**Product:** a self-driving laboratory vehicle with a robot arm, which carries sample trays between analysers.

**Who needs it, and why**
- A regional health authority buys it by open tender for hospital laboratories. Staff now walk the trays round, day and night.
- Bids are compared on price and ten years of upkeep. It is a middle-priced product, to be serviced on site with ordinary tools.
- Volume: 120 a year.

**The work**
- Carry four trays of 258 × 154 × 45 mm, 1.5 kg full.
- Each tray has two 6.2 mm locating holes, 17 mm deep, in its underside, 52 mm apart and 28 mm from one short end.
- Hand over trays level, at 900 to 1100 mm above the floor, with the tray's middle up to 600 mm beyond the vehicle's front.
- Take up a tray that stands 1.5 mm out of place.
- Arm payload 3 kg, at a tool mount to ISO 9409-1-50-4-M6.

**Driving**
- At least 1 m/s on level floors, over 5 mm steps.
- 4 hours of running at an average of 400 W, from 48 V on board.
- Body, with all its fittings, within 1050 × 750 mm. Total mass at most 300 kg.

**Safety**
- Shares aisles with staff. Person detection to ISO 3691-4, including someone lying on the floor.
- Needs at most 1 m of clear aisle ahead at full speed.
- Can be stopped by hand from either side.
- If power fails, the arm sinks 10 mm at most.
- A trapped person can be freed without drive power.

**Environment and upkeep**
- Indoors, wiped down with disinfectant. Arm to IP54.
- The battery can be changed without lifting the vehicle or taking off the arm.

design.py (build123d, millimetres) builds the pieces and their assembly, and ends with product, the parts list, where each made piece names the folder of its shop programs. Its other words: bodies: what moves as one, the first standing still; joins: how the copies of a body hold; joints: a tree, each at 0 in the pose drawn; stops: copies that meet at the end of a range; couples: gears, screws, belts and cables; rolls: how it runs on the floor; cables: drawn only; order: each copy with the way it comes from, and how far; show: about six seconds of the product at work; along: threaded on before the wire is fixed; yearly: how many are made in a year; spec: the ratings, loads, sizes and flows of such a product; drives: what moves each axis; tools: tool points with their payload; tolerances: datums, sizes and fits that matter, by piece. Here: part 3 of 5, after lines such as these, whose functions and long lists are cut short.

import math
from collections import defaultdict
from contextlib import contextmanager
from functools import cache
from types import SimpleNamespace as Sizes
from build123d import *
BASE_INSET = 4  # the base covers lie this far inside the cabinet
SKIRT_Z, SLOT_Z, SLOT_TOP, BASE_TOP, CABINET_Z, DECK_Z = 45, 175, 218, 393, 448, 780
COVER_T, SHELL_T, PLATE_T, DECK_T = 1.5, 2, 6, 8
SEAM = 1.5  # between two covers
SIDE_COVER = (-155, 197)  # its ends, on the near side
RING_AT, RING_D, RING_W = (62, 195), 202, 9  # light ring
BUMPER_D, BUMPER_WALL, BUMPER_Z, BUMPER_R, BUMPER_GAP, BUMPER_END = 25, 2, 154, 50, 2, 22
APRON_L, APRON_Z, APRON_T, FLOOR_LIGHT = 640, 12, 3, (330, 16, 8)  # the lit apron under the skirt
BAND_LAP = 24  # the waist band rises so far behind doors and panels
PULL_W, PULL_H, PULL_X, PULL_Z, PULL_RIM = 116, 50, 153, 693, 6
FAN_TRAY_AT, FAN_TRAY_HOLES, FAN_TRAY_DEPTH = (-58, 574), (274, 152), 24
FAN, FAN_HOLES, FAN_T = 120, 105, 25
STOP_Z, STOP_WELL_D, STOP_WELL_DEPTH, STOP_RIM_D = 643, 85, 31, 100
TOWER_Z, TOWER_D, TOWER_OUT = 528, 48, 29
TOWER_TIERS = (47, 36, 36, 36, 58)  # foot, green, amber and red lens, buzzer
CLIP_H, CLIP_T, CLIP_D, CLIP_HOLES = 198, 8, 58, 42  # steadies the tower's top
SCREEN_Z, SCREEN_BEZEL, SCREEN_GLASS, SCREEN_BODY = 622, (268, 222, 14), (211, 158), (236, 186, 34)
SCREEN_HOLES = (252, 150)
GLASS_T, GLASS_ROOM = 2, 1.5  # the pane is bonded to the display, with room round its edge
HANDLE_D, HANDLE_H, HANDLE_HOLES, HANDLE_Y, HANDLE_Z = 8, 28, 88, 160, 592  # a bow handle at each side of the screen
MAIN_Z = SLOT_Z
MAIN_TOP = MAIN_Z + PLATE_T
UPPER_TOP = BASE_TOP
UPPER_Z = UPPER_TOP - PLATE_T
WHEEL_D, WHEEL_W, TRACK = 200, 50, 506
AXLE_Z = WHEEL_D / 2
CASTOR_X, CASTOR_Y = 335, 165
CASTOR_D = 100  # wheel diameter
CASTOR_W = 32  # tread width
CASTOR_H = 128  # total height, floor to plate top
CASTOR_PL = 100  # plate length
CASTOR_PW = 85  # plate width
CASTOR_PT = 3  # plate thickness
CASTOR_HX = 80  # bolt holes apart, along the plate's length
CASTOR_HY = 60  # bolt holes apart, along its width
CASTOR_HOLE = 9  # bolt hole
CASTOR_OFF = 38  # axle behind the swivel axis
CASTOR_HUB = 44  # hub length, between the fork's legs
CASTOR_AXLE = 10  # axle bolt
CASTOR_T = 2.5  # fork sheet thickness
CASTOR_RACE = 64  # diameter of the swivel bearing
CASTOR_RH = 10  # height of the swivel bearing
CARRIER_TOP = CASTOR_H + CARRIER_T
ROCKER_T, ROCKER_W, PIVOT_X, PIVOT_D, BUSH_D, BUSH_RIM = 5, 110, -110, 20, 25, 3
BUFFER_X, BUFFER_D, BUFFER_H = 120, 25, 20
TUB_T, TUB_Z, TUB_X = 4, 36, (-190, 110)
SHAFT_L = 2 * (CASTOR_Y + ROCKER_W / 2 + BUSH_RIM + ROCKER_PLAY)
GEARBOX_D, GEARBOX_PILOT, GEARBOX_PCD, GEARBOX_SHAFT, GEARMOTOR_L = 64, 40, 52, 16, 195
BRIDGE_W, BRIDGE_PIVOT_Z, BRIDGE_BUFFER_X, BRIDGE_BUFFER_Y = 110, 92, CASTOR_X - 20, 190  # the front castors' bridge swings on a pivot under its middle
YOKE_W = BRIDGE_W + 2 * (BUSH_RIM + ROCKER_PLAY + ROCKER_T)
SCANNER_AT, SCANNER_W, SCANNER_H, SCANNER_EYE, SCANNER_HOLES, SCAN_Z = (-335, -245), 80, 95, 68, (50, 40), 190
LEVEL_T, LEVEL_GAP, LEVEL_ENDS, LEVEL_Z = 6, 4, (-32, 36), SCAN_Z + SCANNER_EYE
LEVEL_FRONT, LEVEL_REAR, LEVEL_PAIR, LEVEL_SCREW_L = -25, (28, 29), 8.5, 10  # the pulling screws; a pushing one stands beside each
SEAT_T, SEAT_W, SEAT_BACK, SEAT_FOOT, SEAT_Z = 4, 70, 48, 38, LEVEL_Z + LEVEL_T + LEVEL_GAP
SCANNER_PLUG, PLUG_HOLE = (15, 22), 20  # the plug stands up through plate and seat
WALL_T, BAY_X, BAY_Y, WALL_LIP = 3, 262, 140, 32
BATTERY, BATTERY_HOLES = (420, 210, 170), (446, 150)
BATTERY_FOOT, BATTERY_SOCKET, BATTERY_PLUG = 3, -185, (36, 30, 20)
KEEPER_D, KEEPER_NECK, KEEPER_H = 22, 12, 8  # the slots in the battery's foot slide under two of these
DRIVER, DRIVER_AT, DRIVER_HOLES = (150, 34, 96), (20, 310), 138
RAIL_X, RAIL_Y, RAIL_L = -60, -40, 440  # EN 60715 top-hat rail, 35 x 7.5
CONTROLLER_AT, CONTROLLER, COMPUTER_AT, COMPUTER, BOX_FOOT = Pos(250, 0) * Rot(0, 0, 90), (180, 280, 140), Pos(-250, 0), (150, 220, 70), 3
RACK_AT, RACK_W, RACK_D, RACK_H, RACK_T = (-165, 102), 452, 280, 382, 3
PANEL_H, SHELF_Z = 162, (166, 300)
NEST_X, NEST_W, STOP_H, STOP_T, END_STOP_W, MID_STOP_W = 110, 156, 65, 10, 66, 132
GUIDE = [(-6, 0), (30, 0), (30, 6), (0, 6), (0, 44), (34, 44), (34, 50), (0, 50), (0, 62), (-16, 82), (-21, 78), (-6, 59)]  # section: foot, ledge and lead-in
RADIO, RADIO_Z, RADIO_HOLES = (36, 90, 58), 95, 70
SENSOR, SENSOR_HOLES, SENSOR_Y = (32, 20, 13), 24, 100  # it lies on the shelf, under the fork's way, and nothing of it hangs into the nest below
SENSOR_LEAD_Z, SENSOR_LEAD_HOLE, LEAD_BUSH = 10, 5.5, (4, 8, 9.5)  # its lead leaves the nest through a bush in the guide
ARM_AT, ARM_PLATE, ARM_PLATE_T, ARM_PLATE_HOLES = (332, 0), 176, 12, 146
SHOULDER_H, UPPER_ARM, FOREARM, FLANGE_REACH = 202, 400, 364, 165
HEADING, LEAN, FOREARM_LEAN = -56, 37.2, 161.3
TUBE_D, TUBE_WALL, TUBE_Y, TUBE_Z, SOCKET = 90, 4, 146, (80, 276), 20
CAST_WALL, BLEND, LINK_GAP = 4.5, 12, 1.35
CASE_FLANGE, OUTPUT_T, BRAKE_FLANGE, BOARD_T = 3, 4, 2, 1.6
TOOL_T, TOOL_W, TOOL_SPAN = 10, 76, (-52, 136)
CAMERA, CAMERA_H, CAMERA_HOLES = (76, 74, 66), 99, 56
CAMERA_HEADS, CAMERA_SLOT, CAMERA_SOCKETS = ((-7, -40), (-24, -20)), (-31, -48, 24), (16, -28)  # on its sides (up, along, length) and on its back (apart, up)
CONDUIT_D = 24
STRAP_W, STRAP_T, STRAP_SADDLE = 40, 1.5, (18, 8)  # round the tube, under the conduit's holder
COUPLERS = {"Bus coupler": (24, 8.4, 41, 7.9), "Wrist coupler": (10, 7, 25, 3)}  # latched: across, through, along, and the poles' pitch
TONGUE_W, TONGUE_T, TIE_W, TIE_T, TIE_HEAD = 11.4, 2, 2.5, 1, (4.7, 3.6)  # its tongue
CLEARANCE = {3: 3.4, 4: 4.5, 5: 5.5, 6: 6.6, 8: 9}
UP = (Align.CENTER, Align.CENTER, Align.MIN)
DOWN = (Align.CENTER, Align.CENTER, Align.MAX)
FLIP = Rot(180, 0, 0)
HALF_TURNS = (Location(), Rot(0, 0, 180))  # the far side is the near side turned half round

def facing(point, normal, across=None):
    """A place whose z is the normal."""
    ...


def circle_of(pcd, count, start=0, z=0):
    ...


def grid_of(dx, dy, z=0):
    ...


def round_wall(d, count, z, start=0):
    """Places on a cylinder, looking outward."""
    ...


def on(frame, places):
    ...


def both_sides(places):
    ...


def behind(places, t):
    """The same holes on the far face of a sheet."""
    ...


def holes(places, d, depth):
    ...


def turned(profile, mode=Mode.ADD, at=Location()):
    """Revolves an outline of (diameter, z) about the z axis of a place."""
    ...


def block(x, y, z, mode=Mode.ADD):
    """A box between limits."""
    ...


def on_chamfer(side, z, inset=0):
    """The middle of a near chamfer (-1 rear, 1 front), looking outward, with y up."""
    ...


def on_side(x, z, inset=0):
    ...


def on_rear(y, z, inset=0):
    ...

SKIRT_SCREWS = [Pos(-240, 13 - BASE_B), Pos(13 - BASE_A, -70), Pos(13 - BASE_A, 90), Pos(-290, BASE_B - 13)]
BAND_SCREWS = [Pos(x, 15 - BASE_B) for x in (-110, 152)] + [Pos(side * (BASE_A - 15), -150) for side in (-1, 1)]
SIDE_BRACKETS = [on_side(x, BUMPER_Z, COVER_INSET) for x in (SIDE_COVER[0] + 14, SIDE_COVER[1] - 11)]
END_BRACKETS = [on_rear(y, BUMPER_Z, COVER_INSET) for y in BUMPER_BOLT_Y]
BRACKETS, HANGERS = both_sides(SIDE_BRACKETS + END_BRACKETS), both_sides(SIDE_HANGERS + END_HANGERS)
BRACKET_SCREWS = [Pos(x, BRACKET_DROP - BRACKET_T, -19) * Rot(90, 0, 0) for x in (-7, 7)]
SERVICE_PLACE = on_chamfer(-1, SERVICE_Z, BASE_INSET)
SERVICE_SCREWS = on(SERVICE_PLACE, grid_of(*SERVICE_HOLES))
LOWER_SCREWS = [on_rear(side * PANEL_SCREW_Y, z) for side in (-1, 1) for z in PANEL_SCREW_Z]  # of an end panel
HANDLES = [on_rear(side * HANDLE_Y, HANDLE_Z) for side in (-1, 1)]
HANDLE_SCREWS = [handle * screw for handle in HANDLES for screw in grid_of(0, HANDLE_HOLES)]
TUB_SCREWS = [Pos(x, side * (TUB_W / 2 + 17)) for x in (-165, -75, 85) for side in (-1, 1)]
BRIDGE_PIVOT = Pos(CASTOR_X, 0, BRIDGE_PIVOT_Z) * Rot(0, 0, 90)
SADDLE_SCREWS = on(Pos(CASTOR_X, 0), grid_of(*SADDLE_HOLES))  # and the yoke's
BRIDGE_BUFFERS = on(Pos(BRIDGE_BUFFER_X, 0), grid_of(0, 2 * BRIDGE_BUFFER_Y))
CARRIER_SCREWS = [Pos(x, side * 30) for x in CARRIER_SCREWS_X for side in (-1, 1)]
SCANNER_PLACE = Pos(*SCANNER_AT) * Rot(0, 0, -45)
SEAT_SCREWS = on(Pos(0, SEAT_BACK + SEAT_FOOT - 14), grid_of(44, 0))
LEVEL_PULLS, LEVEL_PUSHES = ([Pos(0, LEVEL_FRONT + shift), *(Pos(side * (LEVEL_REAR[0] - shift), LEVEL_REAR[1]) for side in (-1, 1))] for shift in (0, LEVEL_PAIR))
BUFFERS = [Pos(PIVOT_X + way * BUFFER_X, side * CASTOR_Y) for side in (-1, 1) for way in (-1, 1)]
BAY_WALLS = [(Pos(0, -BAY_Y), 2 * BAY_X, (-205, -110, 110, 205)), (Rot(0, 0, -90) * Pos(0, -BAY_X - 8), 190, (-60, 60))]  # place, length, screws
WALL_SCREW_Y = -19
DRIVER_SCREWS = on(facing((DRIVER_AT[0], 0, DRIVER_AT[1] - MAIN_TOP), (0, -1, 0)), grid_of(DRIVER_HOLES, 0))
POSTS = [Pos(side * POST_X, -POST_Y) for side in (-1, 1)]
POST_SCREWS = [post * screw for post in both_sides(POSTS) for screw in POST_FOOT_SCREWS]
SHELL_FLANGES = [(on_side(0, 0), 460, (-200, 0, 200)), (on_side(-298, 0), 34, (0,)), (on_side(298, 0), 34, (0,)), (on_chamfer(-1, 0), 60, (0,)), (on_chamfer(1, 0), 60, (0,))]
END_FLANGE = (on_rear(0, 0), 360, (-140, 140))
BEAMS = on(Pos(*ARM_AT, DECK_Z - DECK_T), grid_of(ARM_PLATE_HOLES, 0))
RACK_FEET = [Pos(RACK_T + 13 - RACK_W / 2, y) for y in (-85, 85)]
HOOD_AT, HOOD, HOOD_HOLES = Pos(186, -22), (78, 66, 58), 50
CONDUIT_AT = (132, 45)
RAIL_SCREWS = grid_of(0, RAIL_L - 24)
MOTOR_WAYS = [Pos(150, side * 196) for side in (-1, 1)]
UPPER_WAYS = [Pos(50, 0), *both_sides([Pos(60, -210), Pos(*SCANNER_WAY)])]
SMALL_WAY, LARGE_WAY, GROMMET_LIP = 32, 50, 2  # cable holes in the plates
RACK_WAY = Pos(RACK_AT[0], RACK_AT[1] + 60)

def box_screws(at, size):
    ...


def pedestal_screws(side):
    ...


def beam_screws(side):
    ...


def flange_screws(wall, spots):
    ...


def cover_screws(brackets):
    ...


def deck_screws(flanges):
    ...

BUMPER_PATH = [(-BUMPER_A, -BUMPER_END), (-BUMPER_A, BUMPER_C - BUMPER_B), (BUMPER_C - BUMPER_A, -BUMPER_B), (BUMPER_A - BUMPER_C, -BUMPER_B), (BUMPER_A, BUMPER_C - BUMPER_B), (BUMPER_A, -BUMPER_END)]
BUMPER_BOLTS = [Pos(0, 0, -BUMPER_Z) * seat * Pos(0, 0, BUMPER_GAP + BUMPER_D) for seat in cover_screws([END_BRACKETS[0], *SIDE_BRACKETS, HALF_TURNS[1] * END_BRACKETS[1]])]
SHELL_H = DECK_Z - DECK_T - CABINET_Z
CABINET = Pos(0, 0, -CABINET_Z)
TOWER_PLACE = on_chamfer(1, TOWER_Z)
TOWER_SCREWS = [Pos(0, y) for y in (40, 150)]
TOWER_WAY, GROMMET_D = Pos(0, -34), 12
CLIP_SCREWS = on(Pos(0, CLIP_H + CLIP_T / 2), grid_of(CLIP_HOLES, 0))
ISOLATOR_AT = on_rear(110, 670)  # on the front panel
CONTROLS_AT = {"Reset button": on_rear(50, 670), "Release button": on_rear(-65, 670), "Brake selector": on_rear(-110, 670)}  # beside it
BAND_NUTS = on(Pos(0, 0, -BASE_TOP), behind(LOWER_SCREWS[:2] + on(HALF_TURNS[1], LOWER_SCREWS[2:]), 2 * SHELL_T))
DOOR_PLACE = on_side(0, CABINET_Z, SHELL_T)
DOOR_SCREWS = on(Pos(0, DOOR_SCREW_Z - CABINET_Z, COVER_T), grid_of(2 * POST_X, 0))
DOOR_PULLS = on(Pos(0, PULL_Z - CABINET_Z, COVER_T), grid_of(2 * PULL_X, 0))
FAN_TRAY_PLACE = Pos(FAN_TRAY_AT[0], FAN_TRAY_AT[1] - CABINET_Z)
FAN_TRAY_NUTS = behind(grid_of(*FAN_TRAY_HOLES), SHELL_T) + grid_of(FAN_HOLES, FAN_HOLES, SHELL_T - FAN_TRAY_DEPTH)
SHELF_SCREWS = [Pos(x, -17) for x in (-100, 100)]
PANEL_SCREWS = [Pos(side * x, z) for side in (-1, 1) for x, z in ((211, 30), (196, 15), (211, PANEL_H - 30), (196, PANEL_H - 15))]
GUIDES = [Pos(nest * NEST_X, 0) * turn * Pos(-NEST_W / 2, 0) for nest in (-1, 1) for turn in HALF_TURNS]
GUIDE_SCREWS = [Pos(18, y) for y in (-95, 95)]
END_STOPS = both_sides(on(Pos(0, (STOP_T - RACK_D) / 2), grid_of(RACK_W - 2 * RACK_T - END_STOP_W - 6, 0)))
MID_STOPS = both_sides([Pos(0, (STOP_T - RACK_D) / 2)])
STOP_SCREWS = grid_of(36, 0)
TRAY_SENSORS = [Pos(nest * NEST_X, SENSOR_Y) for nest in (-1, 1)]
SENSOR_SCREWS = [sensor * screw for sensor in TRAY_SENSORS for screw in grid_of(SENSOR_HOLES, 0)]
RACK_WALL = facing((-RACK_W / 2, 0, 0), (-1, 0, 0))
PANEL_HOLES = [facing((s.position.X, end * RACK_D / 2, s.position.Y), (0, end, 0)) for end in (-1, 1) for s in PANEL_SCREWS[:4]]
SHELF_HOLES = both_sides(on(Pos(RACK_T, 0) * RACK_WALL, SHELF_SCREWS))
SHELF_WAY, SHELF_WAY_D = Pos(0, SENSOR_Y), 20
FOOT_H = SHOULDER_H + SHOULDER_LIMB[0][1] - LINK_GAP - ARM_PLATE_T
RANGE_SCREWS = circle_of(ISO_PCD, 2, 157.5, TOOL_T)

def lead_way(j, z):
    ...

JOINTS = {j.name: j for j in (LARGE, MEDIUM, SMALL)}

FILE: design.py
@cache
def make_brake_body(size):
    j = JOINTS[size]
    (d, high, _), bore, rim = j.brake, j.bearing[1] + 7, j.post_pcd + 8
    with BuildPart() as body:
        turned([(bore, 0), (rim, 0), (rim, -BRAKE_FLANGE), (d, -BRAKE_FLANGE), (d, -high), (bore, -high), (bore, -6), (d - 6, -6), (d - 6, -3), (bore, -3)])
        holes(circle_of(j.post_pcd, 3), 3.2, BRAKE_FLANGE)
        holes([lead_way(j, 0)], j.lead + 0.4, BRAKE_FLANGE)
    return body.part


@cache
def make_brake_disc(size):
    """It floats on the shaft's two flats."""
    j = JOINTS[size]
    bore, d = j.bearing[1], j.brake[0] - 7
    with BuildPart() as disc:
        turned([(bore, -1), (bore + 6, -1), (bore + 6, -3.1), (d, -3.1), (d, -5.9), (bore + 6, -5.9), (bore + 6, -10), (bore, -10)])
        for side in (-1, 1):
            block((-bore / 4, bore / 4), (side * j.flats / 2, side * (bore / 2 + 1)), (-10, -1))
    return disc.part


@cache
def make_cable_liner(sizes, hole):
    (bore, length, rim), d = sizes, hole - 0.05
    with BuildPart() as liner:
        turned([(bore + 0.8, 1), (rim, 1), (rim, 0), (d, 0), (d, 1 - length), (bore, 1 - length), (bore, 0.6)])
    return liner.part


@cache
def make_box(x, y, z, r=1):
    """A plain housing that stands on z = 0."""
    with BuildPart() as box:
        with BuildSketch():
            RectangleRounded(x, y, r)
        extrude(amount=z)
    return box.part


@cache
def make_coupler(name):
    """A keyed plug, latched in its socket; its poles lie in a row along x."""
    wide, thick, length, _ = COUPLERS[name]
    with BuildPart() as coupler:
        Box(wide, thick, length / 2, align=UP)
        Box(wide - 0.6, thick - 0.6, length, align=UP)
        block((-2, 2), (0, thick / 2 + 2), (0.3 * length, 0.7 * length))
    return coupler.part


@cache
def make_cable_tie(core):
    """Round a guide's tongue, whose top lies at z = 0, and the lead on it."""
    across, out = TIE_HEAD
    with BuildPart() as tie:
        with BuildSketch(Plane.YZ), Locations((0, (core - TONGUE_T) / 2)):
            RectangleRounded(TONGUE_W + 2 * TIE_T, core + TONGUE_T + 2 * TIE_T, TIE_T)
            Rectangle(TONGUE_W, core + TONGUE_T, mode=Mode.SUBTRACT)
        extrude(amount=TIE_W / 2, both=True)
        with Locations((0, (TONGUE_W + out) / 2 + TIE_T, (core - TONGUE_T) / 2)):
            Box(across, out, across)
    return tie.part


@cache
def make_conduit_holder():
    """A ring on a stud; the conduit runs along x."""
    with BuildPart() as holder:
        turned([(0, -12), (4, -12), (4, 0), (7.5, 0), (7.5, 7), (14, 10), (14, 20), (0, 20)])
        with Locations(Location((0, 0, 34), (0, 90, 0))):
            Cylinder(CONDUIT_D / 2 + 6, 18)
            Cylinder(CONDUIT_D / 2 + 2, 18, mode=Mode.SUBTRACT)
    return holder.part


@cache
def make_conduit_strap():
    """Lies round z; the holder's stud goes through its saddle along x."""
    wide, high = STRAP_SADDLE
    with BuildPart() as strap:
        with BuildSketch():
            Circle(TUBE_D / 2 + STRAP_T)
            Rectangle(TUBE_D / 2 + high, wide, align=(Align.MIN, Align.CENTER))
            Circle(TUBE_D / 2, mode=Mode.SUBTRACT)
        extrude(amount=STRAP_W / 2, both=True)
        holes(round_wall(TUBE_D + 2 * high, 1, 0), CLEARANCE[4], high + 1)
    return strap.part


@cache
def make_camera():
    """The lens looks along z from the face at z = 0."""
    with BuildPart() as camera:
        with BuildSketch():
            RectangleRounded(*CAMERA[:2], 4)
        extrude(amount=-CAMERA[2])
        turned([(0, 5), (28, 5), (28, 8), (36, 8), (36, 0), (0, 0)])
        holes(grid_of(CAMERA_HOLES, CAMERA_HOLES), 4, 8)
        for side in (-1, 1):
            wall = Plane((side * CAMERA[0] / 2, 0, 0), (0, 1, 0), (1, 0, 0))
            with BuildSketch(wall), Locations(*CAMERA_HEADS):  # the heads of its own screws
                Circle(2.75)
            extrude(amount=1.5 * side)
            with BuildSketch(wall), Locations(CAMERA_SLOT[:2]):
                SlotOverall(CAMERA_SLOT[2], 3, rotation=90)
            extrude(amount=-2 * side, mode=Mode.SUBTRACT)
        with Locations(*on(Pos(0, CAMERA_SOCKETS[1], -CAMERA[2]), grid_of(CAMERA_SOCKETS[0], 0))):  # capped spare sockets
            Cylinder(4, 5, align=DOWN)
    return camera.part


@cache
def make_range_sensor():
    with BuildPart() as sensor:
        turned([(0, 0), (64, 0), (64, 30), (56, 36), (26, 36), (26, 35), (0, 35)])
        holes(on(Pos(0, 0, 36 - TOOL_T), RANGE_SCREWS), CLEARANCE[4], 36)
        holes(on(Pos(0, 0, 36 - TOOL_T), RANGE_SCREWS), 8, 24)
    return sensor.part


# ---- Bought units of the base
@cache
def make_castor_plate():
    with BuildPart() as plate:
        with Locations((0, 0, -CASTOR_PT / 2)):
            Box(CASTOR_PL, CASTOR_PW, CASTOR_PT)
        fillet(plate.edges().filter_by(Axis.Z), 2.5 * CASTOR_PT)
        with GridLocations(CASTOR_HX, CASTOR_HY, 2, 2):
            Hole(CASTOR_HOLE / 2)
        with Locations((0, 0, -CASTOR_PT)):  # upper ball race
            Cone(0.36 * CASTOR_RACE, 0.46 * CASTOR_RACE, 0.45 * CASTOR_RH, rotation=(180, 0, 0), align=(Align.CENTER, Align.CENTER, Align.MIN))
        floor = CASTOR_PT + CASTOR_RH + CASTOR_T
        with Locations((0, 0, -floor / 2 - 0.2)):  # king pin, riveted under the fork
            Cylinder(CASTOR_AXLE / 2 + 1, floor + 0.4 - CASTOR_PT)
        with Locations((0, 0, -floor - 0.2)):
            Cone(0.8 * CASTOR_AXLE + 1, 0.6 * CASTOR_AXLE, 0.3 * CASTOR_AXLE, rotation=(180, 0, 0), align=(Align.CENTER, Align.CENTER, Align.MIN))
        Cylinder(0.8 * CASTOR_AXLE, CASTOR_PT, mode=Mode.SUBTRACT)  # the pin's head lies sunk in the plate
    return plate.part


@cache
def make_castor_fork():
    top, axle = -CASTOR_PT - CASTOR_RH, CASTOR_D / 2 - CASTOR_H
    with BuildPart() as fork:
        with BuildSketch(Plane.YZ):  # bent sheet: a crown and two legs
            with Locations((0, top - CASTOR_H)):
                RectangleRounded(CASTOR_HUB + 2 * CASTOR_T, 2 * CASTOR_H, 2.5 * CASTOR_T)
                RectangleRounded(CASTOR_HUB, 2 * CASTOR_H - 2 * CASTOR_T, 1.5 * CASTOR_T, mode=Mode.SUBTRACT)
        extrude(amount=2 * CASTOR_D, both=True)
        with BuildSketch(Plane.XZ):  # outline from the side
            with Locations((-CASTOR_OFF, axle)):
                Circle(1.3 * CASTOR_AXLE)
            with Locations((0, top - CASTOR_RH / 2)):
                Rectangle(CASTOR_RACE, CASTOR_RH)
            make_hull()
        extrude(amount=CASTOR_D, both=True, mode=Mode.INTERSECT)
        with Locations((0, 0, top)):  # lower ball race
            Cone(CASTOR_RACE / 2, 0.46 * CASTOR_RACE, 0.5 * CASTOR_RH, align=(Align.CENTER, Align.CENTER, Align.MIN))
        with Locations((0, 0, top)):
            Cylinder(CASTOR_AXLE / 2 + 1.1, 3 * CASTOR_RH, mode=Mode.SUBTRACT)
        with Locations(Location((-CASTOR_OFF, 0, axle), (90, 0, 0))):
            Cylinder(CASTOR_AXLE / 2, CASTOR_HUB + 2 * CASTOR_T + 1.6 * CASTOR_AXLE)
        for side in (-1, 1):  # bolt head and nut
            with BuildSketch(Plane((-CASTOR_OFF, side * (CASTOR_HUB / 2 + CASTOR_T), axle), (1, 0, 0), (0, side, 0))):
                RegularPolygon(0.8 * CASTOR_AXLE, 6, major_radius=False)
            extrude(amount=0.65 * CASTOR_AXLE)
    return fork.part


@cache
def make_castor_wheel():
    with BuildPart() as wheel:
        with Locations(Location((-CASTOR_OFF, 0, CASTOR_D / 2 - CASTOR_H), (90, 0, 0))):
            Cylinder(CASTOR_D / 2, CASTOR_W)
        fillet(wheel.edges().filter_by(GeomType.CIRCLE), 0.16 * CASTOR_W)
        for side in (-1, 1):
            with Locations(Location((-CASTOR_OFF, side * CASTOR_W / 2, CASTOR_D / 2 - CASTOR_H), (90, 0, 0))):
                Cylinder(0.38 * CASTOR_D, 0.06 * CASTOR_W, mode=Mode.SUBTRACT)  # the rim lies in from the tread
                Cylinder(0.33 * CASTOR_D, 0.6 * CASTOR_W, mode=Mode.SUBTRACT)
        with Locations(Location((-CASTOR_OFF, 0, CASTOR_D / 2 - CASTOR_H), (90, 0, 0))):
            Cylinder(0.9 * CASTOR_AXLE + 2, CASTOR_HUB - 0.4)
            Cylinder(CASTOR_AXLE / 2 + 0.1, 2 * CASTOR_HUB, mode=Mode.SUBTRACT)
    return wheel.part


CASTOR_WHEEL_AT = Location((-CASTOR_OFF, 0, CASTOR_D / 2 - CASTOR_H), (90, 0, 0))
HUB_Z = (TRACK - WHEEL_W) / 2 - CASTOR_Y - ROCKER_W / 2 + ROCKER_T  # the wheel's inner face, from the gearbox's flange
HUB_L = 34


@cache
def make_gearmotor_case():
    with BuildPart() as case:
        turned([(20.2, 3), (GEARBOX_PILOT, 3), (GEARBOX_PILOT, 0), (GEARBOX_D, 0), (GEARBOX_D, -62), (0, -62), (0, -20.2), (20.2, -20.2)])
        with BuildSketch(Plane.XY.offset(-62)):  # motor, brake and encoder
            RectangleRounded(60, 60, 12)
        extrude(amount=62 - GEARMOTOR_L)
        holes(circle_of(GEARBOX_PCD, 4, 45), 5, 10)
    return case.part


@cache
def make_gearmotor_shaft():
    end = HUB_Z + HUB_L - 0.5
    with BuildPart() as shaft:
        turned([(0, -20), (20, -20), (20, HUB_Z), (GEARBOX_SHAFT, HUB_Z), (GEARBOX_SHAFT, end - 0.5), (GEARBOX_SHAFT - 1, end), (0, end)])
        block((GEARBOX_SHAFT / 2 - 3, GEARBOX_SHAFT), (-2.5, 2.5), (HUB_Z + 4, HUB_Z + 29), Mode.SUBTRACT)  # DIN 6885
        holes([Pos(0, 0, end)], 6, 14)
    return shaft.part


@cache
def make_key():
    with BuildPart() as key:
        Box(5, 5, 25, align=UP)
    return key.part


@cache
def make_drive_wheel():
    with BuildPart() as wheel:
        turned([(GEARBOX_SHAFT + 0.02, 0), (40, 0), (46, 14), (164, 14), (170, 0), (WHEEL_D - 8, 0), (WHEEL_D, 5), (WHEEL_D, WHEEL_W - 5), (WHEEL_D - 8, WHEEL_W), (170, WHEEL_W), (164, 26), (46, 26), (40, HUB_L), (GEARBOX_SHAFT + 0.02, HUB_L)])
        block((0, GEARBOX_SHAFT / 2 + 2.3), (-2.51, 2.51), (0, HUB_L), Mode.SUBTRACT)  # DIN 6885
    return wheel.part


@cache
def make_scanner():
    """Stands on z = 0, and looks along y. Its M12 plug is screwed on"""
    with BuildPart() as scanner:
        with BuildSketch():
            Circle(SCANNER_W / 2)
            Rectangle(SCANNER_W, SCANNER_W / 2, align=(Align.CENTER, Align.MAX))
        extrude(amount=SCANNER_EYE - 14)
        turned([(0, SCANNER_EYE - 14), (56, SCANNER_EYE - 14), (68, SCANNER_EYE + 16), (70, SCANNER_EYE + 16), (70, SCANNER_H), (0, SCANNER_H)])
        Cylinder(SCANNER_PLUG[0] / 2, SCANNER_PLUG[1], align=DOWN)
        holes(on(FLIP, grid_of(*SCANNER_HOLES)), 4, 8)
    return scanner.part


@cache
def make_battery():
    """Its foot is slotted at the front and screwed at the rear."""
    x, y = (size / 2 for size in BATTERY_HOLES)
    with BuildPart() as pack:
        Box(2 * x + 22, 2 * y + 40, BATTERY_FOOT, align=UP)
        holes(on(Pos(-x, 0), grid_of(0, 2 * y, BATTERY_FOOT)), CLEARANCE[6], BATTERY_FOOT)
        with BuildSketch(), Locations((x, -y), (x, y)):
            Circle(KEEPER_NECK / 2 + 0.3)
            Polygon((0, -KEEPER_NECK / 2 - 0.3), (11, -KEEPER_NECK), (11, KEEPER_NECK), (0, KEEPER_NECK / 2 + 0.3), align=None)
        extrude(amount=BATTERY_FOOT, mode=Mode.SUBTRACT)
        add(make_box(*BATTERY, 8))
        with BuildSketch(Plane.XY.offset(BATTERY[2] - 60)):  # a handle at each end
            RectangleRounded(BATTERY[0] + 96, 134, 20)
            RectangleRounded(BATTERY[0] + 72, 110, 8, mode=Mode.SUBTRACT)
        extrude(amount=16)
        with Locations((BATTERY_SOCKET, 0, BATTERY[2])):  # power and charging socket, in reach from the rear
            Box(*BATTERY_PLUG, align=UP)
    return pack.part


@cache
def make_flanged_box(size, spots, m, fins=0, foot=BOX_FOOT):
    """An electronics case on a foot plate, with screw holes on a grid."""
    with BuildPart() as case:
        add(make_box(*size, 3))
        Box(max(size[0], spots[0] + 12), max(size[1], spots[1] + 12), foot, align=UP)
        holes(grid_of(*spots, foot), CLEARANCE[m], foot)
        if fins:
            with Locations((0, 0, size[2])), GridLocations((size[0] - 20) / fins, 0, fins, 1):
                Box(5, size[1], 8, align=DOWN, mode=Mode.SUBTRACT)
    return case.part


@cache
def make_tapped_box(size, spots, m, r=3):
    """A case with tapped holes in its underside."""
    with BuildPart() as case:
        add(make_box(*size, r))
        fillet(case.edges().group_by(Axis.Z)[-1], 0.6 * r)
        holes(on(FLIP, grid_of(*spots)), m, 8)
    return case.part


@cache
def make_charging_contacts():
    with BuildPart() as pad:
        add(make_box(56, 130, 10, 4))
        with Locations(*grid_of(0, 56, 10)):  # sprung copper shoes
            Box(44, 30, 4, align=UP)
        holes(grid_of(0, 110, 10), CLEARANCE[4], 10)
    return pad.part


@cache
def make_mounting_rail():
    with BuildPart() as rail:
        with BuildSketch(Plane.XZ):
            Polygon((-13.5, 0), (13.5, 0), (13.5, 6.5), (17.5, 6.5), (17.5, 7.5), (12.5, 7.5), (12.5, 1), (-12.5, 1), (-12.5, 7.5), (-17.5, 7.5), (-17.5, 6.5), (-13.5, 6.5), align=None)
        extrude(amount=RAIL_L / 2, both=True)
        holes(on(Pos(0, 0, 1), RAIL_SCREWS), CLEARANCE[5], 1)
    return rail.part


@cache
def make_rail_unit(x, y, z):
    """Switchgear that clips on the rail: a body with a terminal step at each side."""
    with BuildPart() as unit:
        block((-x / 2, x / 2), (-y / 2, y / 2), (3, 0.7 * z))
        block((-x / 4, x / 4), (-y / 2, y / 2), (3, z))
        block((-17.5, 17.5), (-y, y), (6.5, 7.5), Mode.SUBTRACT)
        block((-17, 17), (-y, y), (0, 7.5), Mode.SUBTRACT)
        for side in (-1, 1):  # the catches spring
            block((side * 19, side * 21), (-y, y), (0, 24), Mode.SUBTRACT)
    return unit.part


@cache
def make_fan():
    with BuildPart() as fan:
        add(make_box(FAN, FAN, FAN_T, 6))
        holes([Pos(0, 0, FAN_T)], FAN - 5, FAN_T - 3)
        with BuildSketch():
            Circle(FAN / 2 - 2.5)
            Rectangle(FAN, 5, mode=Mode.SUBTRACT)
            Rectangle(5, FAN, mode=Mode.SUBTRACT)
        extrude(amount=3, mode=Mode.SUBTRACT)
        Cylinder(22, FAN_T - 2, align=UP)
        with Locations((0, 0, 13)), PolarLocations(37, 7):
            Box(34, 22, 1.5, rotation=(38, 0, 0))
        holes(grid_of(FAN_HOLES, FAN_HOLES, FAN_T), CLEARANCE[4], FAN_T)
    return fan.part


@cache
def make_isolator():
    """The switch lies behind the panel at z = 0; its shaft comes through."""
    with BuildPart() as switch:
        Box(50, 50, 62, align=DOWN)
        Cylinder(6, SHELL_T + 12, align=UP)
        holes(grid_of(36, 36), 4, 8)
    return switch.part


@cache
def make_isolator_handle():
    with BuildPart() as handle:
        Cylinder(17, 10, align=UP)
        Box(10, 44, 22, align=UP)
        holes([FLIP], 12, 11)
    return handle.part


# ---- Bought fittings on the outside
SWITCH_DEPTH, SELECTOR_KNOB = 47, 12


@cache
def make_screen_case():
    with BuildPart() as case:
        add(make_box(*SCREEN_BEZEL, 6))
        chamfer(case.edges().group_by(Axis.Z)[-1], 2)
        Box(*SCREEN_BODY, align=DOWN)
        with Locations((0, 0, SCREEN_BEZEL[2])):
            Box(*(size + 2 * GLASS_ROOM for size in SCREEN_GLASS), GLASS_T, align=DOWN, mode=Mode.SUBTRACT)
        holes(on(FLIP, grid_of(*SCREEN_HOLES)), 4, 8)
    return case.part


@cache
def make_screen_glass():
    with BuildPart() as glass:
        Box(*SCREEN_GLASS, GLASS_T, align=UP)
    return glass.part


@cache
def make_bow_handle():
    """Stands on z = 0, with its two tapped ends along y."""
    half, high = HANDLE_HOLES / 2, HANDLE_H - HANDLE_D / 2
    with BuildPart() as handle:
        with BuildLine(Plane.YZ):
            FilletPolyline((-half, 0), (-half, high), (half, high), (half, 0), radius=1.5 * HANDLE_D)
        with BuildSketch(), Locations((0, -half)):
            Circle(HANDLE_D / 2)
        sweep()
        holes(on(FLIP, grid_of(0, HANDLE_HOLES)), 4, 8)
    return handle.part


@cache
def make_door_pull():
    x, y = PULL_W - 2 * PULL_RIM - 0.4, PULL_H - 2 * PULL_RIM - 0.4
    with BuildPart() as pull:
        add(make_box(PULL_W, PULL_H, 3, 5))
        Box(x, y, 18, align=DOWN)
        for side in (-1, 1):  # barbs behind the door
            with BuildSketch(Plane.YZ):
                Polygon((side * y / 2, -COVER_T), (side * (y / 2 + 0.7), -COVER_T), (side * y / 2, -COVER_T - 4), align=None)
            extrude(amount=10, both=True)
        with Locations((0, 0, 3)):
            Box(x - 3, y - 3, 19.5, align=DOWN, mode=Mode.SUBTRACT)
        block((1.5 - x / 2, x / 2 - 1.5), (y / 2 - 10, y / 2 - 1.5), (0.5, 3))  # finger lip
    return pull.part


@cache
def make_grommet(hole, bore, panel, d):
    """The panel's outer face lies at z = 0."""
    with BuildPart() as grommet:
        with Locations((0, 0, GROMMET_LIP / 2), (0, 0, -panel - GROMMET_LIP / 2)):
            Cylinder(d / 2, GROMMET_LIP)
        fillet(grommet.edges(), 0.4 * GROMMET_LIP)
        Cylinder(hole / 2, panel, align=DOWN)
        holes([Pos(0, 0, GROMMET_LIP)], bore, panel + 2 * GROMMET_LIP)
        fillet(grommet.edges().filter_by(GeomType.CIRCLE).filter_by(lambda edge: abs(edge.radius - bore / 2) < 0.01), 0.2 * GROMMET_LIP)
    return grommet.part


@cache
def make_switch(shaft=False):
    """The body of a 22 mm button or selector. Its collar bears on the panel at z = 0, and its key lies in the hole's notch."""
    with BuildPart() as switch:
        turned([(0, 8), (22, 8), (22, 11), (28.5, 11), (29.5, 10), (29.5, 0), (22, 0), (22, -16), (21, -16), (21, -SWITCH_DEPTH), (0, -SWITCH_DEPTH)])
        block((-1.5, 1.5), (10, 12.7), (-1.8, 0))
        if shaft:
            Cylinder(6, SELECTOR_KNOB + 11, align=UP)
    return switch.part


@cache
def make_stop_head():
    with BuildPart() as head:
        turned([(0, 8), (21.6, 8), (21.6, 17), (40, 23), (40, 33), (34, 37), (20, 38.6), (0, 39)])
    return head.part


@cache
def make_button_cap():
    with BuildPart() as cap_:
        turned([(0, 8), (21.6, 8), (21.6, 11), (20.6, 11.5), (0, 11.5)])
    return cap_.part


@cache
def make_tower_tier(high, foot=False):
    with BuildPart() as tier:
        turned([(0, 0), (TOWER_D - 2, 0), (TOWER_D, 1), (TOWER_D, high - 1), (TOWER_D - 2, high), (0, high)])
        if foot:
            holes(on(FLIP, grid_of(26, 0)), 4, 8)
    return tier.part


@cache
def make_tray_sensor():
    """It looks up through the window between its screws."""
    top = Pos(0, 0, SENSOR[2])
    with BuildPart() as sensor:
        add(make_box(*SENSOR, 2))
        with Locations(top):
            Box(12, 14, 0.5, align=DOWN, mode=Mode.SUBTRACT)
        holes(on(top, grid_of(SENSOR_HOLES, 0)), 3.2, SENSOR[2])
    return sensor.part


# ---- Putting it together. Each fit() adds copies, gives them a body and writes a step of the order.
AT, BODIES, JOINS, STEPS, HINGES, COUPLES, DRIVES, STOPS = defaultdict(list), {"chassis": []}, [], [[]], [], [], [], []
SCREW_NAMES = {"ISO4762": "Cap screw", "ISO7380": "Button screw", "ISO10642": "Countersunk screw"}
SCREWS = {}
CAP, BUTTON, SUNK = SCREW_NAMES
ABOVE, BELOW = Vector(0, 0, 1), Vector(0, 0, -1)


def listed(vector):
    return [round(v, 4) for v in Vector(vector)]


def axis_of(place):
    return place.z_axis.direction


def copy_of(name, place, body="chassis"):
    AT[name].append(place)
    BODIES.setdefault(body, []).append(copy := f"{name}-{len(AT[name])}")
    return copy


def step(copies, way=None, travel=0):
    STEPS[-1].append({"put": copies, **({"from": listed(way), "travel": travel} if way else {})})


def fit(name, places, way=None, travel=60, body="chassis", join=None):
    """Fits one copy, or a list of them that don't touch; join: (the other copy, how)."""
    copies = [copy_of(name, place, body) for place in (places if isinstance(places, list) else [places])]
    step(copies, way, travel)
    if join:
        JOINS.extend([copy, *join] for copy in copies)
    return copies if isinstance(places, list) else copies[0]


def by_way(places):
    groups = defaultdict(list)
    for place in places:
        groups[tuple(listed(axis_of(place)))].append(place)
    return [(Vector(way), alike) for way, alike in groups.items()]


def screws(standard, m, length, places, body="chassis", travel=0, side=None):
    """Every screw is set with medium thread-locker; those on the reducers are of class 12.9. side: where they are brought in from, if not along their axis."""
    name = f"{SCREW_NAMES[standard]} M{m}x{length}"
    SCREWS[name] = (standard, m, length)
    for way, alike in by_way(places):
        copies = fit(name, alike, way, travel or length + 12, body)
        if side:
            STEPS[-1][-1] = {"put": copies, "path": [listed(way * (length + 0.5)), listed(side)]}


@contextmanager
def aside(name, way, travel):
    """What is fitted inside this block is built on the bench and goes in as one."""
    STEPS.append([])
    yield
    steps = STEPS.pop()
    STEPS[-1].append({"group": name, "steps": steps})
    step([f"@{name}"], way, travel)


def fit_sheet(name, place, nuts, way=None, travel=60):
    """A sheet piece with its clinch nuts; these are placed in the piece's coordinates."""
    with aside(f"{name.lower()} {len(AT[name]) + 1} with its nuts", way, travel):
        sheet = fit(name, place)
        for out, alike in by_way(on(place, nuts)):
            fit("Clinch nut", alike, out, 6, join=(sheet, "press"))
    return sheet


GROMMETS = {  # hole, bore, panel and flange
    "Tower grommet": (GROMMET_D, 8, SHELL_T, 16), "Shelf grommet": (SHELF_WAY_D, 15, RACK_T, 25), "Main plate grommet": (SMALL_WAY, 26, PLATE_T, 38), "Top plate grommet": (LARGE_WAY, 43, PLATE_T, 56),
    "Conduit grommet": (SMALL_WAY, 26, DECK_T, 38), "Deck grommet": (LARGE_WAY, 43, DECK_T, 56)}


def fit_grommets(name, places, panel):
    """Each is pinched together, and opens in its hole."""
    fit(name, places, axis_of(places[0]), 20, join=(panel, "snap"))


def hinge(name, parent, body, place, **more):
    HINGES.append({"name": name, "type": "hinge", "on": parent, "moves": body, "at": listed(place.position), "axis": listed(axis_of(place)), **more})


def under(z, places):
    return [Pos(0, 0, z) * place * FLIP for place in places]


def over(z, places):
    return on(Pos(0, 0, z), places)


ROLLING = []


def fit_castor(name, place, body):
    parts = [copy_of("Castor plate", place, body), copy_of("Castor fork", place, f"{name} fork"), copy_of("Castor wheel", place, f"{name} wheel")]
    step(parts, BELOW, 40)
    for side in (-1, 1):  # the fork swivels out of the key's way
        screws(BUTTON, 8, 16, on(place * Pos(side * CASTOR_HX / 2, 0), under(-CASTOR_PT, grid_of(0, CASTOR_HY))), body, side=(side * 30, 0, 0))
    hinge(f"{name} swivel", body, f"{name} fork", place)
    hinge(f"{name} wheel", f"{name} fork", f"{name} wheel", place * CASTOR_WHEEL_AT * FLIP)
    ROLLING.append([f"{name} wheel", parts[2]])


def swing_to(high, reach, pivot_z):
    """Degrees until a face, so high over its pivot, meets the edge of a buffer that far out."""
    return round(math.degrees(math.asin((MAIN_Z - BUFFER_H - pivot_z) / math.hypot(reach, high)) - math.atan2(high, reach)), 1)


def fit_bridge():
    body, ends = "castor bridge", [BRIDGE_PIVOT * facing((0, 0, 0), (0, way, 0)) for way in (-1, 1)]
    buffers = fit("Rocker buffer", under(MAIN_Z, BRIDGE_BUFFERS), BELOW, 30)
    yoke = fit("Bridge yoke", BRIDGE_PIVOT, BELOW)
    screws(BUTTON, 6, 10, under(MAIN_Z - ROCKER_T, SADDLE_SCREWS))
    with aside(body, BELOW, 100):
        bridge = fit("Castor bridge", Pos(CASTOR_X, 0, CASTOR_H), body=body)
        saddle = fit("Bridge saddle", BRIDGE_PIVOT, BELOW, 30, body)
        screws(BUTTON, 8, 16, under(CASTOR_H - ROCKER_T, SADDLE_SCREWS), body)
        for end in ends:
            fit("Pivot bush", end * Pos(0, 0, BRIDGE_W / 2), axis_of(end), 20, body, (saddle, "press"))
    fit("Bridge shaft", ends[0], axis_of(ends[0]), YOKE_W + 10, join=(yoke, "glue"))  # retaining compound
    for end in ends:
        fit("Pivot washer", end * Pos(0, 0, YOKE_W / 2), axis_of(end), 20)
        screws(CAP, 8, 16, [end * Pos(0, 0, YOKE_W / 2 + 2)])
    for name, side in (("right", -1), ("left", 1)):
        fit_castor(f"{name} front castor", Pos(CASTOR_X, side * CASTOR_Y, CASTOR_H), body)
    swing = swing_to(CARRIER_TOP - BRIDGE_PIVOT_Z, BRIDGE_BUFFER_Y + BUFFER_D / 2, BRIDGE_PIVOT_Z)
    hinge(body, "chassis", body, ends[0], range=[-swing, swing], holds_by="load")  # the floor sets it, through the two castors
    STOPS.extend({"joint": body, "at": way * swing, "between": [bridge, buffer]} for way, buffer in zip((-1, 1), buffers))

def fit_rocker(name, side, buffers):
    body, wheel, out = f"{name} rocker", f"{name} wheel", Vector(0, side, 0)
    place = Pos(PIVOT_X, side * CASTOR_Y, AXLE_Z)
    seat = facing((0, side * (CASTOR_Y + ROCKER_W / 2 - ROCKER_T), AXLE_Z), out)
    with aside(body, out, 320):
        arm = fit(f"{name.title()} rocker", place, body=body)
        for way in (-1, 1):
            fit("Pivot bush", place * facing((0, way * ROCKER_W / 2, 0), (0, way, 0)), Vector(0, way, 0), 20, body, (arm, "press"))
        motor = [copy_of("Gearmotor", seat, body), copy_of("Gearmotor shaft", seat, wheel)]
        step(motor, -out, 170)
        screws(CAP, 5, 12, on(seat, circle_of(GEARBOX_PCD, 4, 45, ROCKER_T)), body)
        fit("Wheel key", seat * Pos(GEARBOX_SHAFT / 2 - 0.5, 0, HUB_Z + 4), Vector(1, 0, 0), 12, wheel)
        fit("Castor arm", Pos(PIVOT_X, side * CASTOR_Y, CASTOR_H), BELOW, 80, body)
        screws(BUTTON, 8, 16, on(Pos(PIVOT_X, side * CASTOR_Y, CARRIER_TOP + ROCKER_T), CARRIER_SCREWS), body)
        fit_castor(f"{name} rear castor", Pos(-CASTOR_X, side * CASTOR_Y, CASTOR_H), body)
    end = facing((PIVOT_X, side * SHAFT_L / 2, AXLE_Z), out)
    fit("Pivot washer", end, out, 20)
    screws(CAP, 8, 16, [end * Pos(0, 0, 2)])
    tyre = fit("Drive wheel", seat * Pos(0, 0, HUB_Z), out, 90, wheel)
    fit("Wheel washer", seat * Pos(0, 0, HUB_Z + HUB_L), out, 25, wheel)
    screws(CAP, 6, 12, [seat * Pos(0, 0, HUB_Z + HUB_L + 1.6)], wheel)
    swing = swing_to(CARRIER_TOP + ROCKER_T - AXLE_Z, BUFFER_X + BUFFER_D / 2, AXLE_Z)
    hinge(body, "chassis", body, facing(place.position, (0, 1, 0)), range=[-swing, swing], holds_by="load")  # the floor sets it, through wheel and castor
    STOPS.extend({"joint": body, "at": way * swing, "between": [arm, buffer]} for way, buffer in zip((1, -1), buffers))
    hinge(wheel, body, wheel, facing(seat.position, (0, 1, 0)))
    DRIVES.append({"joint": wheel, "by": motor, "rated": 29, "peak": 64, "speed": 720, "brake": True})  # 1.27 N m x 25 x 0.92 at 3000 rpm
    ROLLING.append([wheel, tyre])


RAIL_UNITS = {  # place along y, and size
    "Main fuse": (-224, (80, 27, 70)), "Converter fuse": (-200, (80, 18, 70)), "Contactor": (-167, (80, 45, 90)), "Second contactor": (-120, (80, 45, 90)), "Drive fuses": (-69, (80, 54, 70)),
    "Converter": (-9, (124, 63, 113)), "Safety controller": (58, (100, 68, 115)), "Terminal block": (124, (50, 60, 50)), "Brake relay": (165, (98, 18, 100))}
DRIVER_PLACE = facing((DRIVER_AT[0], -BAY_Y, DRIVER_AT[1]), (0, -1, 0))
DRIVER_CASE = (DRIVER_HOLES - 16, DRIVER[2], DRIVER[1])
CONTACTS = Pos(75, 0, TUB_Z) * FLIP


def fit_brackets(places):
    fit("Cover bracket", places, BELOW, 40)
    screws(BUTTON, 5, 10, [place * screw for place in places for screw in BRACKET_SCREWS])


def screw_walls(level, z):
    for wall, _, spots in BAY_WALLS:
        for place in both_sides([wall]):
            screws(BUTTON, 5, 8, level(z, [place * Pos(x, WALL_SCREW_Y) for x in spots]), side=place.y_axis.direction * -25)


def fit_chassis():
    fit_grommets("Main plate grommet", over(MAIN_TOP, MOTOR_WAYS), fit("Main plate", Pos(0, 0, MAIN_Z)))
    with aside("pivot tub", BELOW, 60):
        tub = fit("Pivot tub", Pos(0, 0, TUB_Z))
        fit("Pivot shaft", facing((PIVOT_X, 0, AXLE_Z), (0, 1, 0)), Vector(0, 1, 0), 360, join=(tub, "glue"))  # retaining compound
        fit("Charging contacts", CONTACTS, BELOW, 20)
        screws(BUTTON, 4, 16, on(CONTACTS, grid_of(0, 110, 10)))
    screws(BUTTON, 6, 10, under(MAIN_Z - TUB_T, TUB_SCREWS))
    fit_brackets(both_sides(END_BRACKETS))
    fit_bridge()
    buffers = fit("Rocker buffer", under(MAIN_Z, BUFFERS), BELOW, 30)
    fit_rocker("right", -1, buffers[:2])
    fit_rocker("left", 1, buffers[2:])
    fit_brackets(both_sides(SIDE_BRACKETS))
    for turn, way in zip(HALF_TURNS, (-1, 1)):
        fit("Skirt", turn * Pos(0, 0, SKIRT_Z), Vector(way, 0, 0), 320)
    screws(BUTTON, 4, 6, under(MAIN_Z - COVER_T, both_sides(SKIRT_SCREWS)))
    for k, place in enumerate(both_sides([SCANNER_PLACE])):
        with aside(f"scanner {k + 1}", ABOVE, 100):
            fit("Scanner seat", Pos(0, 0, MAIN_TOP) * place)
            fit("Levelling screw", over(SEAT_Z - LEVEL_GAP + LEVEL_SCREW_L, on(place, LEVEL_PUSHES)), ABOVE, 20)
            with aside(f"scanner {k + 1} on its plate", BELOW, 40):
                fit("Scanner plate", Pos(0, 0, LEVEL_Z) * place)
                fit("Laser scanner", Pos(0, 0, LEVEL_Z) * place * FLIP, BELOW, 40)
                screws(SUNK, 4, 12, over(LEVEL_Z + LEVEL_T, on(place, grid_of(*SCANNER_HOLES))))
            screws(BUTTON, 4, 12, over(SEAT_Z + SEAT_T, on(place, LEVEL_PULLS)))
        screws(BUTTON, 5, 10, over(MAIN_TOP + SEAT_T, on(place, SEAT_SCREWS)))
    for turn in HALF_TURNS:
        fit_sheet("Bay side", Pos(0, 0, MAIN_TOP) * turn * BAY_WALLS[0][0], behind(DRIVER_SCREWS, WALL_T), ABOVE, 220)
    rear, front = (on(Pos(side * BATTERY_HOLES[0] / 2, 0), grid_of(0, BATTERY_HOLES[1])) for side in (-1, 1))
    fit("Battery keeper", over(MAIN_TOP, front), ABOVE, 20)
    screws(BUTTON, 6, 16, over(MAIN_TOP + KEEPER_H, front))
    fit("Battery", Pos(0, 0, MAIN_TOP), Vector(-1, 0, 0), 720)
    screws(BUTTON, 6, 10, over(MAIN_TOP + BATTERY_FOOT, rear))
    fit("Bay end", over(MAIN_TOP, both_sides([BAY_WALLS[1][0]])), ABOVE, 220)
    screw_walls(over, MAIN_TOP + WALL_T)
    for place in both_sides([DRIVER_PLACE]):
        fit("Wheel driver", place, axis_of(place))
        screws(BUTTON, 4, 8, on(place, grid_of(DRIVER_HOLES, 0, 2)))
    with aside("top plate", ABOVE, 100):
        fit_grommets("Top plate grommet", over(UPPER_TOP, UPPER_WAYS), fit("Top plate", Pos(0, 0, UPPER_Z)))
        fit_brackets(HANGERS)
        fit("Post", over(UPPER_TOP, both_sides(POSTS)), ABOVE)
        screws(CAP, 8, 25, under(UPPER_Z, POST_SCREWS))
    screw_walls(under, UPPER_Z - WALL_T)
    rail = fit("Mounting rail", Pos(RAIL_X, RAIL_Y, UPPER_TOP), ABOVE)
    screws(BUTTON, 5, 6, on(Pos(RAIL_X, RAIL_Y, UPPER_TOP + 1), RAIL_SCREWS))
    for name, (y, _) in RAIL_UNITS.items():
        fit(name, Pos(RAIL_X, y, UPPER_TOP), ABOVE, 30, join=(rail, "snap"))
    for name, at, size in (("Arm controller", CONTROLLER_AT, CONTROLLER), ("Computer", COMPUTER_AT, COMPUTER)):
        fit(name, Pos(0, 0, UPPER_TOP) * at, ABOVE)
        screws(BUTTON, 5, 8, over(UPPER_TOP + BOX_FOOT, box_screws(at, size)))
    with aside("pedestal", ABOVE, 200):
        fit("Pedestal beam", BEAMS)
        for name, side in (("Right", -1), ("Left", 1)):
            fit(f"{name} pedestal wall", Pos(0, 0, UPPER_TOP), Vector(0, side, 0), 20)
            screws(BUTTON, 8, 20, beam_screws(side))
    screws(BUTTON, 5, 8, over(UPPER_TOP + WALL_T, pedestal_screws(-1) + pedestal_screws(1)))


def fit_base_covers():
    foot = Pos(0, 0, SLOT_Z + SEAM)
    for turn, way in zip(HALF_TURNS, (-1, 1)):
        fit_sheet("Base cover", turn * foot, on(foot.inverse(), behind(SERVICE_SCREWS, COVER_T)), Vector(way, 0, 0), 320)
        fit("Service cover", turn * SERVICE_PLACE, axis_of(turn * SERVICE_PLACE), 20)
    screws(BUTTON, 4, 6, cover_screws(both_sides(SERVICE_SCREWS)))
    for k, (turn, way) in enumerate(zip(HALF_TURNS, (-1, 1))):
        out, ring = Vector(0, way, 0), turn * on_side(*RING_AT, BASE_INSET)
        with aside(f"side cover {k + 1}", out, 60):
            cover = fit("Side cover", turn * Pos(0, 0, SKIRT_Z))
            lens = fit("Ring lens", ring, -out, 30, join=(cover, "glue"))
            fit("Ring centre", ring, out, 20, join=(lens, "glue"))
            fit("Side LED ring", ring * Pos(0, 0, -COVER_T - 6), -out, 30, join=(lens, "glue"))
            light = fit("Floor light", turn * on_side(sum(SIDE_COVER) / 2, SKIRT_Z + 16, BASE_INSET + COVER_T) * FLIP, -out, 30, join=(cover, "glue"))
            fit("Light apron", turn * on_side(0, 0, BASE_INSET + COVER_T + FLOOR_LIGHT[2] + APRON_T), -out, 30, join=(light, "glue"))
    screws(BUTTON, 5, 8, cover_screws(HANGERS))
    for out, seats in by_way(cover_screws(BRACKETS)):
        fit("Bumper washer", seats, out, 20)
    for k, (turn, way) in enumerate(zip(HALF_TURNS, (-1, 1))):
        place = turn * Pos(0, 0, BUMPER_Z)
        with aside(f"bumper {k + 1}", Vector(0, way, 0), 320):
            tube = fit("Bumper", place)
            fit("Bumper plug", [place * facing((*end, 0), (0, 1, 0)) for end in (BUMPER_PATH[0], BUMPER_PATH[-1])], Vector(0, -way, 0), 30, join=(tube, "glue"))
        for out, bolts in by_way(on(place, BUMPER_BOLTS)):
            fit("Bumper sleeve", [bolt * Pos(0, 0, -BUMPER_D) for bolt in bolts], out, 40)
        screws(BUTTON, 5, 35, on(place, BUMPER_BOLTS))
    for turn, way in zip(HALF_TURNS, (-1, 1)):
        fit_sheet("Waist band", turn * Pos(0, 0, BASE_TOP), BAND_NUTS, Vector(0, way, 0), 320)
    screws(BUTTON, 4, 8, over(BASE_TOP + SHELL_T, both_sides(BAND_SCREWS)))


SCREEN_PLACE = on_rear(0, SCREEN_Z)
STOP_PLACE = on_chamfer(-1, STOP_Z)
TOWER_FOOT = TOWER_PLACE * facing((0, 0, TOWER_OUT), (0, 1, 0))
ISOLATOR = HALF_TURNS[1] * ISOLATOR_AT * Pos(0, 0, -SHELL_T)
FAN_PLACE = DOOR_PLACE * FAN_TRAY_PLACE * Pos(0, 0, -FAN_TRAY_DEPTH) * FLIP
RACK = Pos(*RACK_AT, DECK_Z)
RADIO_PLACE = RACK * RACK_WALL * Pos(0, RADIO_Z)
CONTROLS = {name: HALF_TURNS[1] * place for name, place in CONTROLS_AT.items()}
TOWER_NAMES = ("Tower foot", "Tower green lens", "Tower amber lens", "Tower red lens", "Tower buzzer")


def deck_nuts(flanges):
    return behind([Pos(0, 0, SHELL_H) * screw for wall, _, spots in flanges for screw in flange_screws(wall, spots)], SHELL_T)


def fit_cabinet():
    top = DECK_Z - DECK_T
    with aside("cabinet hood", ABOVE, 400):
        deck = fit("Deck", Pos(0, 0, top))
        fit_grommets("Deck grommet", over(DECK_Z, [RACK_WAY]), deck)
        fit_grommets("Conduit grommet", [Pos(*CONDUIT_AT, DECK_Z)], deck)
        fit("Plug hood", Pos(0, 0, DECK_Z) * HOOD_AT, ABOVE)
        screws(BUTTON, 4, 14, under(top, on(HOOD_AT, grid_of(0, HOOD_HOLES))))
        for k, turn in enumerate(HALF_TURNS):
            with aside(f"cabinet side {k + 1}", BELOW, 60):
                side = fit_sheet("Cabinet side", turn * Pos(0, 0, CABINET_Z), deck_nuts(SHELL_FLANGES) + behind(on(CABINET * TOWER_PLACE, TOWER_SCREWS), SHELL_T))
                button, foot = turn * STOP_PLACE, turn * TOWER_FOOT
                fit("Stop well", button, axis_of(button), join=(side, "glue"))
                step([copy_of(name, button * Pos(0, 0, -STOP_WELL_DEPTH)) for name in ("Stop button", "Stop button head")], axis_of(button), 100)
                fit("Stop button nut", button * Pos(0, 0, -STOP_WELL_DEPTH - 9), -axis_of(button))
                fit_grommets("Tower grommet", [turn * TOWER_PLACE * TOWER_WAY], side)
                fit("Tower bracket", turn * TOWER_PLACE, axis_of(turn * TOWER_PLACE))
                screws(BUTTON, 4, 6, on(turn * TOWER_PLACE * Pos(0, 0, SHELL_T), TOWER_SCREWS))
                step([copy_of(name, foot * Pos(0, 0, sum(TOWER_TIERS[:i]))) for i, name in enumerate(TOWER_NAMES)], axis_of(turn * TOWER_PLACE), 60)
                screws(BUTTON, 4, 8, on(foot, under(-SHELL_T, grid_of(26, 0))))
                fit("Tower clip", foot * Pos(0, 0, CLIP_H), ABOVE, 30)
                screws(BUTTON, 4, 10, behind(on(turn * TOWER_PLACE, CLIP_SCREWS), SHELL_T))
        screws(SUNK, 4, 12, over(DECK_Z, deck_screws(SHELL_FLANGES)))
    screws(SUNK, 8, 25, over(DECK_Z, both_sides(POSTS)))
    with aside("rear panel", Vector(-1, 0, 0), 80):
        fit_sheet("Rear panel", Pos(0, 0, CABINET_Z), deck_nuts([END_FLANGE]))
        fit("Screen frame", SCREEN_PLACE, axis_of(SCREEN_PLACE))
        step([copy_of("Touchscreen", SCREEN_PLACE * Pos(0, 0, SHELL_T)), copy_of("Touchscreen glass", SCREEN_PLACE * Pos(0, 0, SHELL_T + SCREEN_BEZEL[2] - GLASS_T))], axis_of(SCREEN_PLACE), 70)
        fit("Bow handle", [handle * Pos(0, 0, SHELL_T) for handle in HANDLES], axis_of(SCREEN_PLACE), 40)
        screws(BUTTON, 4, 10, on(SCREEN_PLACE, under(-SHELL_T, grid_of(*SCREEN_HOLES))) + behind(HANDLE_SCREWS, SHELL_T))
    with aside("front panel", Vector(1, 0, 0), 100):
        fit_sheet("Front panel", HALF_TURNS[1] * Pos(0, 0, CABINET_Z), deck_nuts([END_FLANGE]))
        switch = fit("Isolator", ISOLATOR, -axis_of(ISOLATOR), 40)
        screws(BUTTON, 4, 8, on(ISOLATOR, grid_of(36, 36, SHELL_T)))
        fit("Isolator handle", ISOLATOR * Pos(0, 0, SHELL_T + 1), axis_of(ISOLATOR), 30, join=(switch, "press"))  # it is pushed on the switch's shaft
        *buttons, (_, dial) = CONTROLS.items()
        for name, place in buttons:
            step([copy_of(name, place), copy_of(f"{name} head", place)], axis_of(place), 70)
        selector = fit("Brake selector", dial, axis_of(dial), 70)
        fit("Brake selector head", dial * Pos(0, 0, SELECTOR_KNOB), axis_of(dial), 30, join=(selector, "press"))  # it too turns with its shaft
        fit("Button nut", [place * Pos(0, 0, -SHELL_T - 6) for place in CONTROLS.values()], -axis_of(dial))
    screws(SUNK, 4, 12, over(DECK_Z, deck_screws([END_FLANGE])))
    screws(BUTTON, 4, 8, both_sides(LOWER_SCREWS))
    for k, turn in enumerate(HALF_TURNS):
        place, out = turn * DOOR_PLACE, axis_of(turn * DOOR_PLACE)
        with aside(f"door {k + 1}", out, 80):
            door = fit("Door", place)
            fit("Door pull", on(place, DOOR_PULLS), out, 30, join=(door, "snap"))
            with aside(f"fan tray {k + 1}", -out, 40):
                tray = fit_sheet("Fan tray", place * FAN_TRAY_PLACE, FAN_TRAY_NUTS)
                fit("Fan", turn * FAN_PLACE, -out, 30)
                screws(CAP, 4, 30, on(turn * FAN_PLACE, grid_of(FAN_HOLES, FAN_HOLES, FAN_T)))
                fit("Filter mat", place * FAN_TRAY_PLACE * Pos(0, 0, SHELL_T - FAN_TRAY_DEPTH), out, 40, join=(tray, "glue"))  # on hook-and-loop dots, so that it peels off
            screws(BUTTON, 4, 6, on(place * FAN_TRAY_PLACE, grid_of(*FAN_TRAY_HOLES, COVER_T)))
        lean = {"at": listed((place * Pos(0, BAND_LAP)).position), "axis": listed(place.x_axis.direction), "angle": 1.5}
        STEPS[-1][-1] = {"put": [f"@door {k + 1}"], "turn": lean, "path": [listed(ABOVE * 14 + out * 0.5), listed(out * 80)]}  # it is hooked on the band, and swung shut
        screws(BUTTON, 4, 10, on(place, DOOR_SCREWS))


def fit_rack():
    for turn in HALF_TURNS:
        fit_sheet("Rack side", RACK * turn, behind(PANEL_HOLES, RACK_T), ABOVE)
    screws(BUTTON, 5, 10, on(RACK * Pos(0, 0, RACK_T), both_sides(RACK_FEET)))
    fit("Wireless bridge", RADIO_PLACE, axis_of(RADIO_PLACE))
    screws(BUTTON, 4, 10, on(RADIO_PLACE, under(-RACK_T, grid_of(RADIO_HOLES, 0))))
    for k, z in enumerate(SHELF_Z):
        shelf = RACK * Pos(0, 0, z)
        with aside(f"shelf {k + 1}", ABOVE, RACK_H + 40 - z):
            fit_grommets("Shelf grommet", [shelf * SHELF_WAY], fit_sheet("Shelf", shelf, behind(SHELF_HOLES, RACK_T)))
            guides = fit("Tray guide", on(shelf, GUIDES), ABOVE)
            for side, guide in zip((-1, 1), guides[1:3]):
                mouth = shelf * facing((side * (NEST_X - NEST_W / 2 + GUIDE[0][0]), SENSOR_Y, SENSOR_LEAD_Z), (-side, 0, 0))
                fit("Lead bush", mouth, axis_of(mouth), 15, join=(guide, "glue"))
            fit("End stop", on(shelf, END_STOPS), ABOVE, 100)
            fit("Middle stop", on(shelf, MID_STOPS), ABOVE, 100)
            screws(BUTTON, 4, 8, on(shelf, under(-RACK_T, [g * s for g in GUIDES for s in GUIDE_SCREWS])))
            screws(BUTTON, 4, 10, on(shelf, under(-RACK_T, [p * s for p in END_STOPS + MID_STOPS for s in STOP_SCREWS])))
            fit("Tray sensor", on(shelf, TRAY_SENSORS), ABOVE, 100)
            screws(BUTTON, 3, 16, on(shelf * Pos(0, 0, SENSOR[2]), SENSOR_SCREWS))
        screws(BUTTON, 4, 8, [RACK * turn * RACK_WALL * Pos(0, z) * s for turn in HALF_TURNS for s in SHELF_SCREWS])
    fit("Rack tag", RACK_TAG, axis_of(RACK_TAG), 20, join=("Middle stop-1", "glue"))
    for turn in HALF_TURNS:
        place = RACK * turn * facing((0, -RACK_D / 2, 0), (0, -1, 0))
        fit("Rack panel", place, axis_of(place), 30)
        screws(BUTTON, 4, 8, on(place * Pos(0, 0, COVER_T), PANEL_SCREWS))


RACK_TAG = RACK * facing((0, -RACK_D / 2, SHELF_Z[0] + STOP_H / 2 + 4), (0, -1, 0))

SHOULDER_AT = Location((*ARM_AT, DECK_Z + SHOULDER_H), (0, 0, HEADING))
UPPER_ARM_AT = SHOULDER_AT * Rot(0, LEAN, 0)
UPPER_END_AT = UPPER_ARM_AT * Pos(0, 0, UPPER_ARM)
ELBOW_AT = UPPER_END_AT * Rot(0, FOREARM_LEAN - LEAN - 180, 0)
AHEAD, DOWN_FOREARM = Vector(1, 0, 0), -axis_of(ELBOW_AT)
BEND_AXIS = AHEAD.cross(DOWN_FOREARM).normalized()
FOREARM_AT = facing(ELBOW_AT.position, DOWN_FOREARM, BEND_AXIS.cross(DOWN_FOREARM))
WRIST_END_AT = FOREARM_AT * Pos(0, 0, FOREARM)
WRIST_AT = facing(WRIST_END_AT.position, -AHEAD, AHEAD.cross(BEND_AXIS))
TOOL_AT = facing(WRIST_AT.position + AHEAD * FLANGE_REACH, AHEAD, (0, 1, 0))
FOOT_AT = Pos(*ARM_AT, DECK_Z + ARM_PLATE_T + FOOT_H)


def seat_of(frame, casting, k):
    return frame * casting.ports[k].place * Pos(0, 0, CASE_FLANGE) * HALF_TURNS[k == 0]


def output_of(hub, spigot=0):
    """A joint's frame as the link on its output has it."""
    return hub * Pos(0, 0, LINK_GAP - CASE_FLANGE - spigot) * FLIP
